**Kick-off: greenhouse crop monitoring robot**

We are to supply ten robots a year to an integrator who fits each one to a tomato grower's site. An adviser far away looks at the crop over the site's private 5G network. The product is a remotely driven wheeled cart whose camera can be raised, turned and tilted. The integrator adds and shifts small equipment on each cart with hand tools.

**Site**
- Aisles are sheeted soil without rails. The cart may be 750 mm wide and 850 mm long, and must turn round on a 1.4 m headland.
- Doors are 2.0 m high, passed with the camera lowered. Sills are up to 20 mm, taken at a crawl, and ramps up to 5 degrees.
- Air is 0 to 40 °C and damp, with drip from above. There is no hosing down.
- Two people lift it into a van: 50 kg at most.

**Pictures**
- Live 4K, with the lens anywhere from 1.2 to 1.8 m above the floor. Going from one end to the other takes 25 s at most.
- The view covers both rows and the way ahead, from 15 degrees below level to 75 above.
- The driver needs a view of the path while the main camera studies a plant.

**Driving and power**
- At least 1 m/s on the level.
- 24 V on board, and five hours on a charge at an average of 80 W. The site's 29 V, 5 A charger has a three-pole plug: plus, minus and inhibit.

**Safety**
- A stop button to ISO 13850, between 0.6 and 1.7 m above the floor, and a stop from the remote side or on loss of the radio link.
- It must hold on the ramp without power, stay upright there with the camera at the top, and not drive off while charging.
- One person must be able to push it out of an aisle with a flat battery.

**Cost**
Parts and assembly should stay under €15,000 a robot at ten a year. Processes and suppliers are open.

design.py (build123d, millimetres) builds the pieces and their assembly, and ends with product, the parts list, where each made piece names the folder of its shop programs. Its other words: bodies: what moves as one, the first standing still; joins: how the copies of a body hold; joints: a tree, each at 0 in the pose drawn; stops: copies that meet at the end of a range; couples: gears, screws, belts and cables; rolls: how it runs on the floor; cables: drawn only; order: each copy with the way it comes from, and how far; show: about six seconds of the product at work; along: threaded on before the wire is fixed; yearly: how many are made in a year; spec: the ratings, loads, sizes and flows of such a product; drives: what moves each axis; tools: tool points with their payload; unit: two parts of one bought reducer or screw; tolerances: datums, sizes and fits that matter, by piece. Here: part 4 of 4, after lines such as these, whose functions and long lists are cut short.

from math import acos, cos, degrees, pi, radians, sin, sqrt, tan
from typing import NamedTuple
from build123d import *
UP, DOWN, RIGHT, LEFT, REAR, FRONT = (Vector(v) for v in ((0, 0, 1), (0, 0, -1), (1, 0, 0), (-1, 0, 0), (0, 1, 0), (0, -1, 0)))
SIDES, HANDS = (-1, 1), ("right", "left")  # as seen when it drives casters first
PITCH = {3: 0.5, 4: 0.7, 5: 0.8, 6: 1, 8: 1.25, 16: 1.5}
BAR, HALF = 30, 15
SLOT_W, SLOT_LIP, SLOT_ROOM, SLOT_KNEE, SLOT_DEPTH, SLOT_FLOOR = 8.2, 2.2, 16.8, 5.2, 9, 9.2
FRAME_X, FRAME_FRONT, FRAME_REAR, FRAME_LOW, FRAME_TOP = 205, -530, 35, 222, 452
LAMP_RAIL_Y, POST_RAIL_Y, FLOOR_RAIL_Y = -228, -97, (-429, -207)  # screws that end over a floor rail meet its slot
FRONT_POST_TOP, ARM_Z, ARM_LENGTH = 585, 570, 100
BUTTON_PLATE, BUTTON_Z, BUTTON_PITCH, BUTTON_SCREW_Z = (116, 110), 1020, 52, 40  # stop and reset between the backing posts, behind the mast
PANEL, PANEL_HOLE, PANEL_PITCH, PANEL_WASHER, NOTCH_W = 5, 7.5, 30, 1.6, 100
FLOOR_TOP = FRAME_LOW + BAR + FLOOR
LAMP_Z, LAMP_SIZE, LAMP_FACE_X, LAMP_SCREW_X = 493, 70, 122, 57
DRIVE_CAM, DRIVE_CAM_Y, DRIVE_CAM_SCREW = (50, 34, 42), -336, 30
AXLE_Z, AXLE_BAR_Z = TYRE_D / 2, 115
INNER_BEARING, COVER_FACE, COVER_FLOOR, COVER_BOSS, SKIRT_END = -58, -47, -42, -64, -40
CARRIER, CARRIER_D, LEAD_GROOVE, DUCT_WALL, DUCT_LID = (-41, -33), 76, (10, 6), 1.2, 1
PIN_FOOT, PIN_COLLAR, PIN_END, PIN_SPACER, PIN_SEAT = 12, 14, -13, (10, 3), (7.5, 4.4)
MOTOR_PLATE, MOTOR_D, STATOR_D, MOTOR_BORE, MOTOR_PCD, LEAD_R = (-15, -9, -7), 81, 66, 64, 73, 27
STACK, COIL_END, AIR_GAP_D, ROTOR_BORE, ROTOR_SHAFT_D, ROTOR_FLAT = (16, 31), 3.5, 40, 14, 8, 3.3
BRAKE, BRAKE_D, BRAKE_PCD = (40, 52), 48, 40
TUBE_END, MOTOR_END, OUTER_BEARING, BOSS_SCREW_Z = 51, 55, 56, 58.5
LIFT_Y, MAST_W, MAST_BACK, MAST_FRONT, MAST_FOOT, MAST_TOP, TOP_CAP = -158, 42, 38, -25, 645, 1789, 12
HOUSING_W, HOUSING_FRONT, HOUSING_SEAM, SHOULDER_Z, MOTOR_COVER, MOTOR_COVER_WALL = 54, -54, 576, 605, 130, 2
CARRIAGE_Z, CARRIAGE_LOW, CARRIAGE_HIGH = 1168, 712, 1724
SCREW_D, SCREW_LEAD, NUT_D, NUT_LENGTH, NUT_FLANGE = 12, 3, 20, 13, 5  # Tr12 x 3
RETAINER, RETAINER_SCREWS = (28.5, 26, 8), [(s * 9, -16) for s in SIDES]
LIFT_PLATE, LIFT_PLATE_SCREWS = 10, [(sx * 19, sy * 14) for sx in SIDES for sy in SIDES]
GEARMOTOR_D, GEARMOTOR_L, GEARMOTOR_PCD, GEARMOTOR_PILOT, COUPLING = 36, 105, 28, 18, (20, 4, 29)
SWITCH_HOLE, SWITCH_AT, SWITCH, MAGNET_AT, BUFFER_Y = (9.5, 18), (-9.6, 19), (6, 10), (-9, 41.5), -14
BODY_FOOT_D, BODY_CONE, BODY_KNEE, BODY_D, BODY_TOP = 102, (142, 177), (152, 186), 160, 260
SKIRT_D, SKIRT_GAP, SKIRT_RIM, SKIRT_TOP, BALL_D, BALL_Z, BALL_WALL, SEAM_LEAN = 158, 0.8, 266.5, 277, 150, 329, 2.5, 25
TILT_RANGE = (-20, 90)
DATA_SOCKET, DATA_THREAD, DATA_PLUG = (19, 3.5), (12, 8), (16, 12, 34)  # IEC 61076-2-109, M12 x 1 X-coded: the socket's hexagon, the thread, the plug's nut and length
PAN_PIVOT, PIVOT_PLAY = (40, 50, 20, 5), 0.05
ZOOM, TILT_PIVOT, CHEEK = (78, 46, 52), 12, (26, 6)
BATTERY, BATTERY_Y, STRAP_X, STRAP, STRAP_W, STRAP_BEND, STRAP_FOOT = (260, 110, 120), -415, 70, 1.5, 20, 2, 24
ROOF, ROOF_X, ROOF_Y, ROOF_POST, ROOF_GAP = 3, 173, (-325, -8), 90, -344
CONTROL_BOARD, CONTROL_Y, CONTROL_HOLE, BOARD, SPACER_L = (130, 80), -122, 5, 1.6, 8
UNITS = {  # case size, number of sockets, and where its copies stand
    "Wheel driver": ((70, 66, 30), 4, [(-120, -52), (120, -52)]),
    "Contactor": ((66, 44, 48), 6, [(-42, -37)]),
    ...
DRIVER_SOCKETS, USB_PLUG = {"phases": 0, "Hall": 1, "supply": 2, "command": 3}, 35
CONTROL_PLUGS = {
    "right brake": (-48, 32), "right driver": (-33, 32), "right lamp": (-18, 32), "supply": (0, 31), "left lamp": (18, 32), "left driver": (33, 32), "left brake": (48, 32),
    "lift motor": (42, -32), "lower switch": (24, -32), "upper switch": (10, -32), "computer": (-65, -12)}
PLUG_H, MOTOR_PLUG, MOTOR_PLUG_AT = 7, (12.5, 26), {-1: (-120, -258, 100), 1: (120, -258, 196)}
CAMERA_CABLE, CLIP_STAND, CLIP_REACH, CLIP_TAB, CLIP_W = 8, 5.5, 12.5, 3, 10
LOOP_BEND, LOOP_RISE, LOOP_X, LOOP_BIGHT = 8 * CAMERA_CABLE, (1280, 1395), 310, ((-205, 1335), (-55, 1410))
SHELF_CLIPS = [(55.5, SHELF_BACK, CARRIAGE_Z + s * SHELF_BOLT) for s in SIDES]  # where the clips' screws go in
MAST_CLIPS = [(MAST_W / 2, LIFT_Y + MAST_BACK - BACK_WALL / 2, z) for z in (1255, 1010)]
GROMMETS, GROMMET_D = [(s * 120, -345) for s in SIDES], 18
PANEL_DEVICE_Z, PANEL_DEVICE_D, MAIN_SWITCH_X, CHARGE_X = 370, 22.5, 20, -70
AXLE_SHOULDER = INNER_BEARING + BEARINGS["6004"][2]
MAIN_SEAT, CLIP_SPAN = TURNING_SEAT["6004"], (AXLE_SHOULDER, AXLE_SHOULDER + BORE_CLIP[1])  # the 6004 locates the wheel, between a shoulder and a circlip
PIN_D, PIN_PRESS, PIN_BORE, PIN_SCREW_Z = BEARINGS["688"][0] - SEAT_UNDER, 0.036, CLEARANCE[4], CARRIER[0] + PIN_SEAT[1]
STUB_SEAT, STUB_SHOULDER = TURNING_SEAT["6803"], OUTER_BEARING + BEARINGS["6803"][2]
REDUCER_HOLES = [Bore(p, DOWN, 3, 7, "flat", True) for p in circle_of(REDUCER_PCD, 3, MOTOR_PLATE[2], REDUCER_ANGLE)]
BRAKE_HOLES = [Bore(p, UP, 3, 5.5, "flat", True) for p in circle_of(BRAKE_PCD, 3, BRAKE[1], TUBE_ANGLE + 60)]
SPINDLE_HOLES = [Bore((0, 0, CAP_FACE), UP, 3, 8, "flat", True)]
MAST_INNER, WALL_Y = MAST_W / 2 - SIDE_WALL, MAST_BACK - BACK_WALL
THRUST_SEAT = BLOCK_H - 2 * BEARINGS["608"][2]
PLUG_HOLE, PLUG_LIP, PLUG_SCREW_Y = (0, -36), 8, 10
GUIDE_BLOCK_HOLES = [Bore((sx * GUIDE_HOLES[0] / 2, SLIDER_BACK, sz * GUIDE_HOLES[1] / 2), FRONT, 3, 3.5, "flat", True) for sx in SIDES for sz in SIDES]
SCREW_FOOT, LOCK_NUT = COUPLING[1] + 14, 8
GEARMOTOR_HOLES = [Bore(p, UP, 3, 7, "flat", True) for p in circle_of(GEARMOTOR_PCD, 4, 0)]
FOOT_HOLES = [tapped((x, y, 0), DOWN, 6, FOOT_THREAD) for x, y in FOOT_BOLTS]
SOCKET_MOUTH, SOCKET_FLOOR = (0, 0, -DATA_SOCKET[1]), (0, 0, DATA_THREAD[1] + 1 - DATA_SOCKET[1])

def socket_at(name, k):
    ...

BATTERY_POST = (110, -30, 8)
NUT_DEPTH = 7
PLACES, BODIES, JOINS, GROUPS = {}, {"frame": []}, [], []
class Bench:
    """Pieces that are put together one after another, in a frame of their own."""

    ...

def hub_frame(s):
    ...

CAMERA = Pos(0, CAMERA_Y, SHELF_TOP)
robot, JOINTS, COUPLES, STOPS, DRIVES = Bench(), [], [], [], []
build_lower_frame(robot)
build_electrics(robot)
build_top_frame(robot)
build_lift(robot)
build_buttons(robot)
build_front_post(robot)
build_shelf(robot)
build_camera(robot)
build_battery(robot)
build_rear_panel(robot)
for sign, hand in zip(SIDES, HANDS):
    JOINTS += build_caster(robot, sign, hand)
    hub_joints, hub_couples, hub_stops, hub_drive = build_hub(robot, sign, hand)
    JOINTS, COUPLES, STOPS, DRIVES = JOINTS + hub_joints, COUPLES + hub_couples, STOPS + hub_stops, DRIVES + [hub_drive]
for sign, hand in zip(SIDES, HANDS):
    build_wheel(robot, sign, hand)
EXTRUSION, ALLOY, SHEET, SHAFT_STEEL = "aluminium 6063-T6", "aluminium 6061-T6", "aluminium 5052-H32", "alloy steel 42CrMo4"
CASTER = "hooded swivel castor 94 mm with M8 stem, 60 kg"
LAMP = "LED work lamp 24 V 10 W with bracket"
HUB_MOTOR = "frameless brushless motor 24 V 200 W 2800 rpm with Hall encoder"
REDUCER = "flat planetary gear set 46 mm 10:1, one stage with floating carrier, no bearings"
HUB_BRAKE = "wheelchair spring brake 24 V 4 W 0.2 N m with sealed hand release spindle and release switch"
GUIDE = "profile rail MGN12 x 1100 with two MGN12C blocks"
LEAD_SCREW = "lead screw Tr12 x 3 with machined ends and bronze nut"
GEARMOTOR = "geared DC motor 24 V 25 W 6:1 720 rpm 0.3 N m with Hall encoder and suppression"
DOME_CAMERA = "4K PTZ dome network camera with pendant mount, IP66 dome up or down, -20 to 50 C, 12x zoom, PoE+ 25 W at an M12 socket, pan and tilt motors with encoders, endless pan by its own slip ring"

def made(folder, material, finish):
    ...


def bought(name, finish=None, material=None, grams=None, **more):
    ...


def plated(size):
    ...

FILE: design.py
def thread(d, start, end, male=False, pitch=None):
    return {"male": male, "d": d, "pitch": pitch or PITCH[d], "from": list(start), "to": list(end)}


def threads_of(holes):
    return [thread(hole.d, hole.at, Vector(hole.at) - hole.out * hole.depth) for hole in holes]


PIECES = {
    "Caster bar": made("caster_bar", EXTRUSION, "aluminium"),
    "Front upright": made("front_upright", EXTRUSION, "aluminium"),
    "Lower rail": made("lower_rail", EXTRUSION, "aluminium"),
    "Rear upright": made("rear_upright", EXTRUSION, "aluminium"),
    "Axle plate": made("axle_plate", ALLOY, "aluminium"),
    "Cross rail": made("cross_rail", EXTRUSION, "aluminium"),
    "Axle bar": made("axle_bar", EXTRUSION, "aluminium"),
    "Floor plate": made("floor_plate", SHEET, "aluminium"),
    "Control board": made("control_board", "FR4", "green plastic"),
    "Top rail": made("top_rail", EXTRUSION, "aluminium"),
    "Backing post": made("backing_post", EXTRUSION, "aluminium"),
    "Rear post": made("rear_post", EXTRUSION, "aluminium"),
    "Rear bar": made("rear_bar", EXTRUSION, "aluminium"),
    "Tee plate": made("tee_plate", SHEET, "aluminium"),
    "Corner plate": made("corner_plate", SHEET, "aluminium"),
    "Mast": made("mast", ALLOY, "aluminium"),
    "Slider": made("slider", ALLOY, "aluminium"),
    "Bearing block": made("bearing_block", ALLOY, "aluminium"),
    "Bearing retainer": made("bearing_retainer", ALLOY, "aluminium"),
    "Top cap": made("top_cap", ALLOY, "aluminium"),
    "Lift motor plate": made("lift_motor_plate", ALLOY, "aluminium"),
    "Motor cover": made("motor_cover", "PA12", "#c4c6c9 paint"),
    "Cover plug": made("cover_plug", "PA12", "grey plastic"),
    "Left mast cover": made("left_mast_cover", SHEET, "aluminium"),
    "Right mast cover": made("right_mast_cover", SHEET, "aluminium"),
    "Cover strip": made("cover_strip", "stainless steel 304", "#4a4640 paint"),
    "Tongue": made("tongue", ALLOY, "aluminium"),
    "Table": made("table", ALLOY, "aluminium"),
    "Mast plate": made("mast_plate", ALLOY, "aluminium"),
    "Front post": made("front_post", EXTRUSION, "aluminium"),
    "Camera arm": made("camera_arm", EXTRUSION, "aluminium"),
    "Shelf plate": made("shelf_plate", "mild steel S235", "zinc steel"),
    "Shelf channel": made("shelf_channel", "mild steel S235", "zinc steel"),
    "Side panel": made("side_panel", "acrylic", "#1b1b1f plastic"),
    "Front panel": made("front_panel", "acrylic", "#1b1b1f plastic"),
    "Battery strap": made("battery_strap", SHEET, "aluminium"),
    "Rear panel": made("rear_panel", "acrylic", "#1b1b1f plastic"),
    "Motor plate": made("motor_plate", ALLOY, "aluminium"),
    "Motor tube": made("motor_tube", ALLOY, "aluminium"),
    "Sun gear": made("sun_gear", SHAFT_STEEL, "steel"),
    "Axle": made("axle", SHAFT_STEEL, "zinc steel"),
    "Planet pin": made("planet_pin", SHAFT_STEEL, "steel"),
    "Planet gear": made("planet_gear", "acetal (POM)", "#e6e2d3 plastic"),
    "Pin spacer": made("pin_spacer", "stainless steel 303", "stainless steel"),
    "Rotor shaft": made("rotor_shaft", SHAFT_STEEL, "steel"),
    "Motor cap": made("motor_cap", ALLOY, "aluminium"),
    "Inner cover": made("inner_cover", ALLOY, "black paint"),
    "Seal sleeve": made("seal_sleeve", "stainless steel 303", "stainless steel"),
    "Hub shell": made("hub_shell", ALLOY, "black paint"),
    "Wheel": made("wheel", ALLOY, "aluminium"),
    "Outer cover": made("outer_cover", ALLOY, "black paint"),
    "Hub cap": made("hub_cap", ALLOY, "aluminium"),
    "Post rail": made("post_rail", EXTRUSION, "aluminium"),
    "Button plate": made("button_plate", SHEET, "#f5c400 paint"),  # the stop button's yellow background
    "Roof": made("roof", "acrylic", "#1b1b1f plastic"),
    "Battery stop": made("battery_stop", EXTRUSION, "aluminium"),
    "Mast foot plate": made("mast_foot_plate", ALLOY, "aluminium"),
    "Inner shield": made("inner_shield", ALLOY, "aluminium"),
    "Outer shield": made("outer_shield", ALLOY, "aluminium"),
    "Rim ring": made("rim_ring", ALLOY, "aluminium"),
    "Lead duct": made("lead_duct", "PA12", "grey plastic"),
    "Frame gusset": made("frame_gusset", SHEET, "aluminium"),
    "Slot nut": bought("slide-in slot nut M8, slot 8", "zinc steel", "mild steel S235", 9, threads=[thread(8, (0, 0, -SLOT_LIP), (0, 0, -8.3))]),
    "End cap": bought("end cap 30 x 30 with ribbed peg", "black plastic", "PA6", 3),
    "Hammer nut": bought("self-holding hammer nut M6 with spring, slot 8", "zinc steel", "mild steel S235", 3, threads=[thread(6, (0, 0, -SLOT_LIP), (0, 0, -NUT_DEPTH))]),
    "Corner bracket": bought("die-cast corner bracket 28 x 28, 30 series", "zinc steel", "aluminium A380", 18),
    "Clinch nut": bought("CLINCH M4"),
    "Grommet": bought("rubber grommet for an 18 mm hole", "black rubber", "rubber EPDM", 2),
    "Spacer": bought("hexagon spacer M3 x 8, male and female", "brass", "brass C360", 2, threads=[thread(3, (0, 0, 0), (0, 0, -4.5), True), thread(3, (0, 0, SPACER_L), (0, 0, SPACER_L - 6))]),
    "Roof post": bought("hexagon spacer M4 x 90, male and female", "aluminium", "aluminium 6061-T6", 10, threads=[thread(4, (0, 0, 0), (0, 0, -4.5), True), thread(4, (0, 0, ROOF_POST), (0, 0, ROOF_POST - 8))]),
    "Wheel driver": bought("brushless motor driver 24 V 15 A with Hall inputs and speed loop, active-high run and PWM inputs without pull-ups, ramp set to 0.8 s, current limit 11 A up to 740 rpm and 3.3 A above", "#2f6db5 paint", "aluminium 6061-T6", 180),
    "Contactor": bought("two-pole DC contactor 24 V 50 A with holding contact, coil diode and fused outputs", "black plastic", "PBT-GF30", 130),
    "Tilt switch": bought("gyro-aided tilt switch 24 V 0.5 W, opens beyond 8 degrees", "black plastic", "PBT-GF30", 60),
    "Charge relay": bought("cased relay 24 V 0.4 W with coil diode, one normally closed contact 6 A", "black plastic", "PBT-GF30", 40),
    "Radio stop receiver": bought("radio stop receiver 24 V 1 W, opens on the remote's stop button or a lost link", "dark grey plastic", "ABS", 50),
    "Fuse holder": bought("splash-proof fuse holder with sealed plugs, a 30 A and a 7.5 A blade fuse", "black plastic", "PBT-GF30", 40),
    "Terminal block": bought("two-pole terminal block 24 V 40 A, eight ways, the five small ones fused at 5 A", "black plastic", "PBT-GF30", 85),
    "Converter 5 V": bought("DC converter 24 V to 5 V 5 A, fused", "aluminium", "aluminium 6061-T6", 70),
    "Converter 12 V": bought("DC converter 24 V to 12 V 3 A, fused", "aluminium", "aluminium 6061-T6", 70),
    "Computer": bought("single-board computer in a finned case 5 V 10 W", "light grey paint", "aluminium 6061-T6", 260),
    "Router": bought("5G router 12 V 8 W with inner antennas", "white plastic", "ABS", 320),
    "PoE injector": bought("PoE+ injector 24 V in 30 W, fused", "dark grey plastic", "ABS", 110),
    "Guide rail": bought(GUIDE, "steel", "bearing steel 100Cr6", 715),
    "Guide block": bought(GUIDE, "steel", "bearing steel 100Cr6", 34, threads=threads_of(GUIDE_BLOCK_HOLES)),
    "Lead nut": bought(LEAD_SCREW, "bronze", "phosphor bronze", 45),
    "Lead screw": bought(LEAD_SCREW, "stainless steel", "stainless steel 304", 800, threads=[thread(8, (0, 0, THRUST_SEAT - 11), (0, 0, THRUST_SEAT + 1), True, 1)]),
    "Magnet": bought("MAGNET 4x2"),
    "Lead bush": bought("nylon insulating bush 7 x 8 x 8 with flange", "white plastic", "PA6", 0.2),
    "Limit switch": bought("Hall limit switch 24 V, open collector, on a 10 mm post", "black plastic", "PBT-GF30", 3),
    "Buffer": bought("FOOT 8x6"),
    "Dowel pin": bought("ISO2338 3x10"),
    "Lock nut": bought("self-locking bearing nut M8 x 1", "blackened steel", "steel C45", 6, threads=[thread(8, (0, 0, 0), (0, 0, -LOCK_NUT), pitch=1)]),
    "Lift motor": bought(GEARMOTOR, "zinc steel", "mild steel S235", 410, threads=threads_of(GEARMOTOR_HOLES)),
    "Lift motor shaft": bought(GEARMOTOR, "steel", "steel C45", 10),
    "Coupling": bought("beam coupling 20 x 25, bores 6, with clamp hubs", "aluminium", "aluminium 6061-T6", 18),
    "Tapping screw": bought("TAPPING 2.9x9.5"),
    "Driving camera": bought("USB driving camera 5 V 1 W with foot", "black plastic", "ABS", 70),
    "Lamp": bought(LAMP, "black paint", "aluminium A380", 230),
    "Lamp lens": bought(LAMP, "light grey plastic", "PC", 6),
    "Washer M8": bought("ISO7089 M8"),
    "Hexagon bolt M8x16, thread lock": plated("ISO4017 M8x16"),
    # The camera's 3 kg and its mount's 0.9 kg are estimates for a dome of this size
    "Camera mount": bought(DOME_CAMERA, "white paint", "aluminium A380", 900, threads=threads_of(FOOT_HOLES) + [thread(DATA_THREAD[0], SOCKET_MOUTH, SOCKET_FLOOR, pitch=1)]),
    "Camera body": bought(DOME_CAMERA, "white paint", "aluminium A380", 2000),
    "Camera head": bought(DOME_CAMERA, "#26262c plastic", "PC", 600),
    "Window": bought(DOME_CAMERA, "#15151a plastic", "PC", 100),
    "Zoom block": bought(DOME_CAMERA, "black paint", "aluminium 6061-T6", 300),
    "Camera plug": bought("M12 X-coded Ethernet plug, IP67, moulded on 8 mm high-flex PUR cable", "black plastic", "TPU", 25, threads=[thread(DATA_THREAD[0], (0, 0, 0), (0, 0, -DATA_THREAD[1]), True, 1)]),
    "Cable clip": bought("P-clip for 8 mm cable, 10 wide, M4", "black plastic", "PA6", 1),
    "Washer M6": bought("ISO7089 M6"),
    "Battery": bought("LiFePO4 battery 24 V 20 Ah with protection board and thermistor", "dark grey plastic", "ABS", 4200),
    "Terminal boot": bought("rubber boot for a battery terminal", "black rubber", "rubber EPDM", 2),
    "Battery pad": bought("EPDM foam tape 20 x 6", "black rubber", "foam", 1),
    "Stop button": bought("emergency stop button 22 mm, normally closed, IP67 with moulded lead, 24 V 6 A", "red plastic", "PA6", 45, threads=[thread(22, (0, 0, 0), (0, 0, -PANEL - 4), True, 1)]),
    "Reset button": bought("push button 22 mm, normally open, IP67 with moulded lead, 24 V 6 A", "#2f6db5 plastic", "PA6", 25, threads=[thread(22, (0, 0, 0), (0, 0, -PANEL - 4), True, 1)]),
    "Ring nut": bought("ring nut M22 x 1", "black plastic", "PA6", 3, threads=[thread(22, (0, 0, 0), (0, 0, 4), pitch=1)]),
    "Main switch": bought("rotary main switch 22 mm 24 V 40 A", "black plastic", "PA6", 50, threads=[thread(22, (0, 0, 0), (0, 0, -PANEL - 4), True, 1)]),
    "Charge socket": bought("charge socket 22 mm, three poles (plus, minus, inhibit), 29 V 5 A", "black plastic", "PA6", 20, threads=[thread(22, (0, 0, 0), (0, 0, -PANEL - 4), True, 1)]),
    "Caster stem": bought(CASTER, "zinc steel", "mild steel S235", 50, threads=[thread(8, (0, 0, 0), (0, 0, 8), True)]),
    "Caster fork": bought(CASTER, "#8a8b8f plastic", "PA6", 130),
    "Caster wheel": bought(CASTER, "#7d7e82 plastic", "PA6", 130),
    "Reducer case": bought(REDUCER, "steel", "steel C45", 110, threads=threads_of(REDUCER_HOLES)),
    "Reducer output": bought(REDUCER, "steel", "steel C45", 50),
    "Reducer input": bought(REDUCER, "steel", "steel C45", 25),
    "Ring gear": bought("internal spur gear, module 1.25, 72 teeth, 112 x 14, drilled by its supplier", "steel", "steel C45", 370),
    "Stator": bought(HUB_MOTOR, "copper", "electrical steel M270-35A", 280),
    "Hall board": bought("Hall sensor board, three sensors, commutation and odometry encoder", "green plastic", "FR4", 4),
    "Rotor": bought(HUB_MOTOR, "steel", "electrical steel M270-35A", 110),
    "Brake body": bought(HUB_BRAKE, "zinc steel", "mild steel S235", 125, threads=threads_of(BRAKE_HOLES)),
    "Brake disc": bought(HUB_BRAKE, "dark grey plastic", "bakelite", 8),
    "Brake spindle": bought(HUB_BRAKE, "stainless steel", "stainless steel 303", 8, threads=threads_of(SPINDLE_HOLES)),
    "Shaft seal": bought("shaft seal 25 x 35 x 5", "black rubber", "rubber NBR", 5),
    "Outer seal": bought("shaft seal 17 x 23 x 3", "black rubber", "rubber NBR", 1),
    "O-ring": bought("ORING 109.5x1.5"),
    "Spindle O-ring": bought("ORING 8x1.5"),
    "Bore circlip": bought("circlip DIN 472 42 x 1.75", "blackened steel", "spring steel", 5.4, flexible=True),
    "Tyre": bought("foam-filled tyre 12 1/2 x 2 1/4", "black rubber", "rubber NR", 800),
    "Washer M16": bought("ISO7089 M16"),
    "Axle nut": bought("ISO10511 M16x1.5"),
    "Motor plug": bought("round keyed motor plug 12.5 mm, three 20 A and seven signal poles", "#d9772b plastic", "PA6", 8),
    "Bearing 608 inner": bought("BEARING 608"),
    "Bearing 608 outer": bought("BEARING 608"),
    "Bearing 688 inner": bought("BEARING 688"),
    "Bearing 688 outer": bought("BEARING 688"),
    "Bearing 6004 inner": bought("BEARING 6004"),
    "Bearing 6004 outer": bought("BEARING 6004"),
    "Bearing 6803 inner": bought("BEARING 6803"),
    "Bearing 6803 outer": bought("BEARING 6803"),
    "Button screw M3x5, thread lock": plated("ISO7380 M3x5"),
    "Button screw M3x6, nylon patch": plated("ISO7380 M3x6"),
    "Button screw M3x6, thread lock": plated("ISO7380 M3x6"),
    "Button screw M4x8, nylon patch": plated("ISO7380 M4x8"),
    "Button screw M6x10, thread lock": plated("ISO7380 M6x10"),
    "Button screw M6x12, nylon patch": plated("ISO7380 M6x12"),
    "Button screw M6x14, nylon patch": plated("ISO7380 M6x14"),
    "Button screw M6x16, thread lock": plated("ISO7380 M6x16"),
    "Button screw M8x25, thread lock": plated("ISO7380 M8x25"),
    "Cap screw M3x10, thread lock": plated("ISO4762 M3x10"),
    "Cap screw M3x35, thread lock": plated("ISO4762 M3x35"),
    "Cap screw M3x6, nylon patch": plated("ISO4762 M3x6"),
    "Cap screw M4x12, thread lock": plated("ISO4762 M4x12"),
    "Cap screw M4x16, thread lock": plated("ISO4762 M4x16"),
    "Cap screw M4x20, thread lock": plated("ISO4762 M4x20"),
    "Cap screw M4x30, thread lock": plated("ISO4762 M4x30"),
    "Cap screw M4x40, thread lock": plated("ISO4762 M4x40"),
    "Cap screw M5x16, thread lock": plated("ISO4762 M5x16"),
    "Cap screw M8x16, thread lock": plated("ISO4762 M8x16"),
    "Cap screw M8x35, thread lock": plated("ISO4762 M8x35"),
    "Cap screw M8x55, thread lock": plated("ISO4762 M8x55"),
    "Countersunk screw M3x10, thread lock": plated("ISO10642 M3x10"),
    "Countersunk screw M3x12, thread lock": plated("ISO10642 M3x12"),
    "Countersunk screw M3x16, thread lock": plated("ISO10642 M3x16"),
    "Countersunk screw M3x8, thread lock": plated("ISO10642 M3x8"),
    "Countersunk screw M5x16, thread lock": plated("ISO10642 M5x16"),
}

in_camera = Bench(CAMERA).point
BLACK_LEAD, RED_LEAD, YELLOW_LEAD, GREY_LEAD = "black rubber", "red plastic", "#c9b458 plastic", "grey plastic"


def run(corners, bend, body="frame"):
    """Points and headings along straight runs between corners, each rounded by bend or by its own fourth number."""
    points, through = [Vector(*tuple(c)[:3]) for c in corners], []

    def mark(at, way):
        if not through or (Vector(through[-1][1]) - at).length > 0.5:
            through.append([body, [round(v, 2) for v in at], [round(v, 3) for v in way.normalized()]])

    mark(points[0], points[1] - points[0])
    for k in range(1, len(points) - 1):
        back, ahead = points[k] - points[k - 1], points[k + 1] - points[k]
        radius = (*tuple(corners[k])[3:], bend)[0]
        reach = min(radius * tan(radians(back.get_angle(ahead) / 2)), back.length / (1 + (k > 1)), ahead.length / (1 + (k < len(points) - 2)))
        mark(points[k] - back.normalized() * reach, back)
        mark(points[k] + ahead.normalized() * reach, ahead)
    mark(points[-1], points[-1] - points[-2])
    return through


def cable(d, finish, corners, body="frame"):
    return {"d": d, "finish": finish, "through": run(corners, 8 * d, body)}


def above(at, z):
    return (*tuple(at)[:2], z)


def patch(d, finish, start, end, z):
    """Up from one terminal, across at height z and down to the other."""
    return cable(d, finish, [start, above(start, z), above(end, z), end])


def socket(name, k, copy=0):
    (_, _, height), _, places = UNITS[name]
    return tuple(Vector(places[copy]) + socket_at(name, k) + UP * (FLOOR_TOP + height + 1))

def board_plug(name):
    x, y = CONTROL_PLUGS[name]
    return (x, CONTROL_Y + y, FLOOR_TOP + SPACER_L + BOARD + PLUG_H)


def under_roof(x, end, z=336):
    """Down in front of the roof to a low point where water drips off, rising a little from there, and down into the socket."""
    return [(x, ROOF_GAP, 404), (x, ROOF_GAP, z - 12), above(end, z), end]


def power_cables():
    minus, plus = ((s * BATTERY_POST[0], BATTERY_Y + BATTERY_POST[1], FLOOR_TOP + BATTERY[2] + BATTERY_POST[2]) for s in SIDES)
    terminal = lambda x, k, side=1: (x, FRAME_REAR - 10 - 9 * k, PANEL_DEVICE_Z + 10.5 * side)
    bus, contactor = (lambda k: socket("Terminal block", k)), (lambda k: socket("Contactor", k))
    return [
        patch(5, RED_LEAD, plus, socket("Fuse holder", 2), 408),
        patch(5, RED_LEAD, socket("Fuse holder", 1), terminal(MAIN_SWITCH_X, 1), 400),
        patch(5, RED_LEAD, terminal(MAIN_SWITCH_X, 0, -1), bus(4), 334),
        cable(5, BLACK_LEAD, [minus, above(minus, 408), *under_roof(-100, bus(2))]),
        patch(3, RED_LEAD, terminal(CHARGE_X, 0), socket("Fuse holder", 0), 394),
        patch(3, BLACK_LEAD, terminal(CHARGE_X, 1), minus, 400),
        patch(2, YELLOW_LEAD, terminal(CHARGE_X, 0, -1), socket("Charge relay", 0), 338),
        patch(2, RED_LEAD, bus(1), socket("Charge relay", 1), 294),
        patch(5.5, BLACK_LEAD, bus(3), contactor(2), 328),
        *[patch(5.5, BLACK_LEAD, contactor(4 * copy), socket("Wheel driver", DRIVER_SOCKETS["supply"], copy), 330) for copy in range(2)],
        patch(4, BLACK_LEAD, contactor(1), board_plug("supply"), 322),
        patch(4, BLACK_LEAD, contactor(3), socket("PoE injector", 0), 338),
        patch(4, BLACK_LEAD, bus(0), socket("Converter 5 V", 1), 302),
        patch(4, BLACK_LEAD, bus(7), socket("Converter 12 V", 0), 312),
        patch(3, BLACK_LEAD, bus(6), socket("Radio stop receiver", 0), 300),
        patch(3, BLACK_LEAD, bus(5), socket("Tilt switch", 0), 299),
        patch(4, BLACK_LEAD, socket("Converter 5 V", 0), socket("Computer", 0), 315),
        patch(4, BLACK_LEAD, socket("Converter 12 V", 1), socket("Router", 2), 325)]


def stop_cables():
    """One three-core lead from unit to unit: feed, return and the holding contact's wire."""
    button = lambda s, side: (0, POST_RAIL_Y - 4, BUTTON_Z + s * BUTTON_PITCH / 2 + 10.5 * side)
    end, gap = socket("Tilt switch", 2), ROOF_Y[1] + 14
    return [
        patch(4, YELLOW_LEAD, socket("Contactor", 5), socket("Charge relay", 2), 321),
        patch(4, YELLOW_LEAD, socket("Charge relay", 3), socket("Radio stop receiver", 1), 310),
        patch(4, YELLOW_LEAD, socket("Radio stop receiver", 2), socket("Tilt switch", 1), 312),
        cable(4, BLACK_LEAD, [button(-1, -1), above(button(-1, -1), 540), (0, -50, 490), (0, -50, 400), (end[0], gap, 380), (end[0], gap, 312), above(end, 322), end]),
        cable(4, BLACK_LEAD, [button(-1, 1), button(1, -1)])]


def signal_cables():
    usb, side = Vector(board_plug("computer")), DRIVE_CAM[0] / 2
    lens, bend = (-side, DRIVE_CAM_Y + 8, ARM_Z + HALF + 22), usb + LEFT * (USB_PLUG + 14)
    cables = [
        patch(4.5, GREY_LEAD, socket("Computer", 3), socket("Router", 1), 338),
        patch(4.5, GREY_LEAD, socket("PoE injector", 1), socket("Router", 0), 326),
        cable(4, BLACK_LEAD, [usb, (*bend, 14), above(bend, 322), above(socket("Computer", 2), 322), socket("Computer", 2)]),
        cable(4, BLACK_LEAD, [lens, (-side - 16, *lens[1:]), (-side - 22, lens[1], 500), *under_roof(-45, socket("Computer", 1), 330)])]
    for copy, (s, side) in enumerate(zip(SIDES, HANDS)):
        start = (s * (LAMP_FACE_X - 8), LAMP_RAIL_Y - LAMP_SIZE / 2, LAMP_Z - 12)
        cables.append(cable(5, BLACK_LEAD, [start, Vector(start) + FRONT * 20, (s * 100, ROOF_GAP, 450), *under_roof(s * 92, board_plug(f"{side} lamp"))]))
        cables.append(patch(3, GREY_LEAD, board_plug(f"{side} driver"), socket("Wheel driver", DRIVER_SOCKETS["command"], copy), 306))
    return cables


def hub_cables(copy, s, side):
    """Three phases, the Hall lead and the brake lead: through the axle to the plug, and on through the floor."""
    inside, (x, y, z), cables = Bench(hub_frame(s)).point, MOTOR_PLUG_AT[s], []
    notch, grommet = -STATOR_D / 2 + 2, GROMMETS[copy]
    leads = [(2, colour, 1.4, 2.1 * k, lambda r, lane: [(r, lane, STACK[0])]) for k, colour in zip((-1, 0, 1), (BLACK_LEAD, YELLOW_LEAD, BLACK_LEAD))]
    leads += [(1.6, YELLOW_LEAD, -0.7, 0.85, lambda r, lane: [(-STATOR_D / 2 + 5, lane, STACK[1] + COIL_END + 0.5), (notch, lane, STACK[1] + 1), (notch, lane, 9), (r, lane, 0)]),
              (1.6, BLACK_LEAD, -0.7, -0.85, lambda r, lane: [(-BRAKE_D / 2, lane, sum(BRAKE) / 2), (notch, lane, BRAKE[0]), (notch, lane, 9), (r, lane, 0)])]
    for d, colour, layer, lane, start in leads:
        r, groove = layer - LEAD_R - 0.3, CARRIER[1] - 2.6 + layer
        hidden = [(*inside(at), 7) for at in (*start(r, lane), (r, lane, groove), (layer, lane, groove))]
        hanging = [(x, 0, AXLE_Z), (x, -70, 180), (x, -215, 178), (x, y + 34, z), (x, y + MOTOR_PLUG[1] / 2, z)]
        cables.append(cable(d, colour, hidden + [(*(Vector(at) + (lane, s * lane * (k == 0), -layer)), 30) for k, at in enumerate(hanging)]))
    ends = ((5.5, RED_LEAD, -2.6, socket("Wheel driver", DRIVER_SOCKETS["phases"], copy)), (3, YELLOW_LEAD, 2.2, socket("Wheel driver", DRIVER_SOCKETS["Hall"], copy)), (2.5, BLACK_LEAD, 3, board_plug(f"{side} brake")))
    for k, (d, colour, lane, end) in enumerate(ends):
        way, top = (grommet[0] - s * lane, grommet[1] + (0, -1.8, 1.8)[k]), 335 - 6 * k
        cables.append(cable(d, colour, [(way[0], y - MOTOR_PLUG[1] / 2, z + way[1] - grommet[1]), (way[0], y - 34, z + way[1] - grommet[1]), (*way, max(z, 165)), (*way, top), above(end, top), end]))
    return cables


def lift_cables():
    """The upper switch's lead is bonded into the mast's corner, behind the guide blocks."""
    local, under = (lambda x, y, z: (x, LIFT_Y + y, z)), HOUSING_SEAM - MOTOR_COVER + 7
    switch, (hole_x, hole_y), corner = (SWITCH_AT[0] + SWITCH[0] / 2, SWITCH_AT[1] - 1.4), SWITCH_HOLE, (MAST_INNER - 1.3, WALL_Y - 1.3)
    low, high, tail = MAST_FOOT + RETAINER[2] + 4, MAST_TOP - TOP_CAP - 2.75, HOUSING_SEAM - LIFT_PLATE - GEARMOTOR_L + 18
    out = lambda x, y, z, name: [local(x, PLUG_HOLE[1] + y, z), local(x, PLUG_HOLE[1] + y, 404), *under_roof(24 + 3 * x, board_plug(name))]
    return [
        cable(4.5, BLACK_LEAD, [local(0, 0.5 - GEARMOTOR_D / 2, tail), *out(0, -2.5, tail, "lift motor")]),
        cable(2, GREY_LEAD, [local(*switch, low), *[(*local(hole_x + 1.3, hole_y - 0.4, z), 6.2) for z in (low, under)], *out(2.5, 2.2, under, "lower switch")]),
        cable(2, GREY_LEAD, [local(*switch, high), local(*corner, high), local(*corner, low + 12), local(hole_x - 1.2, hole_y + 0.8, low + 2), (*local(hole_x - 1.2, hole_y + 0.8, under), 6.5), *out(-2.5, 2.2, under, "upper switch")])]


def camera_cable():
    """Under the shelf, in a free loop to the mast, and down into the box, where its spare length lies in coils."""
    first, second = (Vector(at) + FRONT * CLIP_STAND + RIGHT * CLIP_REACH for at in SHELF_CLIPS)
    upper, lower = (Vector(at) + RIGHT * CLIP_STAND + FRONT * CLIP_REACH for at in MAST_CLIPS)
    plug, sag, end = in_camera(SOCKET_FLOOR), CARRIAGE_Z - 100, socket("PoE injector", 2)
    # Two screwed clips at each end of the free loop take any pull off the plugs. The loop draws in as the shelf nears either end; here its bight rides with the shelf
    loop = [(*at, LOOP_BEND) for at in (above(second, LOOP_RISE[0]), *[(LOOP_X, y, z) for y, z in LOOP_BIGHT], above(upper, LOOP_RISE[1]))]
    carried = run([plug, above(plug, sag), above(first, sag), *loop], 50, "carriage")[:-1]
    coils = [(90, -345, 505), (90, -432, 520), (88, -440, 405), (110, -374, 405), (112, -408, 510), (90, -492, 505), (48, -480, 404)]
    fixed = run([*loop[-2:], lower + DOWN * 30, (74, -128, 880), (74, -190, 640), (54, -268, 560), (52, -272, 395), (80, -320, 390), *coils, (48, ROOF_GAP - 4, 404, 26), (48, ROOF_GAP - 4, 326), above(end, 326), above(end, end[2] + 4)], 90)[1:]
    return {"d": CAMERA_CABLE, "finish": BLACK_LEAD, "through": carried + fixed}


# Rails, all from the 24 V 20 Ah battery through the 30 A fuse and the main switch to the terminal block (6 mm2 leads); the charge socket has its own 7.5 A fuse:
#   24 V permanent, 2 A, each way fused: the 5 V 5 A converter for the computer and its USB driving camera, the 12 V 3 A converter for the router,
#     and, each by a lead of its own, the radio stop receiver, the tilt switch and the charge relay's coil
#   24 V switched, 27 A at most: by a flat twin lead through the 50 A contactor. One pole feeds the wheel drivers, the other the control board and the PoE injector,
#     so that a stop cuts all five drives, and coasting motors cannot keep the brakes open
#   PoE+ 54 V, 30 W: from the injector by the camera cable and its M12 plug to the dome camera, which takes 25 W at most
# Stop loop: the contactor's coil runs through the charge relay, the radio stop receiver, the tilt switch and the stop button, all normally closed, and holds itself by its own contact.
#   Once it has dropped, only the reset button pulls it in again; the control board loses its 24 V, sees that at its battery input, and clears its commands
# Charge inhibit: the charger's plug bridges the socket's third pole to minus, as on a wheelchair; that pulls in the charge relay, which opens the stop loop
# Wheel motors (11 A peak) and their Hall encoders: a 15 A wheel driver each, by the hub leads and the motor plug; each is commanded by the control board.
#   A driver's run and speed inputs are active high, and 10 k on the board pull them low, so that the wheels stand while the controller is in reset or without supply.
#   Up to 0.3 m/s a driver gives the motor's whole current, 20 N m rated and 27 at peak, for sills and ramps; its speed loop holds the ramp of 1.5 m/s2, so that it draws this only against a load.
#   With the camera raised the casters lift at 2.9 m/s2 (10 N m a wheel in a free run), so above 0.3 m/s the current folds back to 8 N m, and the brakes give 0.2 x 40 = 8 N m
# Wheel brakes (0.17 A, on without current) and lamps (0.4 A): MOSFET outputs of the control board, by the hub leads and the lamp leads.
#   A brake's release switch lies in the Hall sensors' supply, so that a freed wheel cannot be driven
# Lift motor (2.1 A peak) with its encoder, and both limit switches: the control board's DRV8871 and inputs, by three leads through the motor cover's plug
# Pan and tilt: the dome camera's own motors, drivers, encoders and slip ring, fed and commanded through the camera cable
# Computer: USB to the control board, Ethernet to the router, which reaches the camera through the injector and the operator by 5G
CABLES = power_cables() + stop_cables() + signal_cables() + lift_cables() + [camera_cable()]
for copy, (sign, hand) in enumerate(zip(SIDES, HANDS)):
    CABLES += hub_cables(copy, sign, hand)

product = {
    "name": "Greenhouse crop monitoring robot",
    "yearly": 10,
    "pieces": PIECES,
    "bodies": BODIES,
    "joins": JOINS,
    "joints": JOINTS + [
        {"name": "lift", "type": "slide", "on": "frame", "moves": "carriage", "at": [0, LIFT_Y, HOUSING_SEAM], "axis": [0, 0, 1], "range": [CARRIAGE_LOW - CARRIAGE_Z, CARRIAGE_HIGH - CARRIAGE_Z]},
        {"name": "lift screw", "type": "hinge", "on": "frame", "moves": "lift screw", "at": [0, LIFT_Y, MAST_FOOT - 7], "axis": [0, 0, 1]},
        {"name": "pan", "type": "hinge", "on": "carriage", "moves": "pan", "at": in_camera((0, 0, BODY_TOP - PAN_PIVOT[2] / 2)), "axis": [0, 0, 1]},
        {"name": "tilt", "type": "hinge", "on": "pan", "moves": "tilt", "at": in_camera((0, 0, BALL_Z)), "axis": [0, 1, 0], "range": list(TILT_RANGE)}],
    "stops": STOPS,
    "couples": COUPLES + [
        {"follows": "lift screw", "drive": "lift", "ratio": -360 / SCREW_LEAD, "between": ["Lead screw-1", "Lead nut-1"], "unit": True}],
    "drives": DRIVES + [
        {"joint": "lift", "by": ["Lift motor-1", "Lift motor shaft-1"], "rated": 150, "peak": 225, "speed": 36, "brake": False},
        {"joint": "pan", "by": ["Camera body-1", "Camera head-1"], "rated": 0.24, "peak": 0.3, "speed": 100, "brake": False},
        {"joint": "tilt", "by": ["Camera head-1", "Zoom block-1"], "rated": 0.18, "peak": 0.22, "speed": 60, "brake": False}],
    "tools": [{"on": "Zoom block-1", "at": in_camera((-ZOOM[0] / 2, 0, BALL_Z)), "payload_kg": 0}],  # the camera is the only load
    "rolls": {"along": [0, 1, 0], "wheels": [["right wheel", "Tyre-1"], ["left wheel", "Tyre-2"], ["right caster wheel", "Caster wheel-1"], ["left caster wheel", "Caster wheel-2"]]},
    "tolerances": {
        "Planet pin": {"features": [{"at": [(PIN_FOOT + PIN_PRESS) / 2, 0, sum(CARRIER) / 2], "size": "js6"}]},
        "Inner cover": {"features": [{"at": [MAIN_SEAT / 2, 0, (INNER_BEARING + AXLE_SHOULDER) / 2], "size": "JS7"}]},
        "Outer cover": {"features": [{"at": [STUB_SEAT / 2, 0, (OUTER_BEARING + STUB_SHOULDER) / 2], "size": "JS7"}]},
        "together": [["Mast", "Bearing block"], ["Mast", "Top cap"]]},
    "cables": CABLES,
    "order": GROUPS + robot.steps,
    "show": [
        {"move": {"roll": -600, "lift": -60}, "seconds": 1.8},
        {"move": {"lift": -120, "pan": 90, "tilt": -20}, "seconds": 1.8},
        {"move": {"lift": -180, "pan": 180, "tilt": 50}, "seconds": 1.8},
        {"move": {"roll": -1200, "lift": -240, "pan": 90, "tilt": 0}, "seconds": 1.8}],
    "spec": {"grams": 39000, "volts": 24, "watts": 80, "run_hours": 5},
}
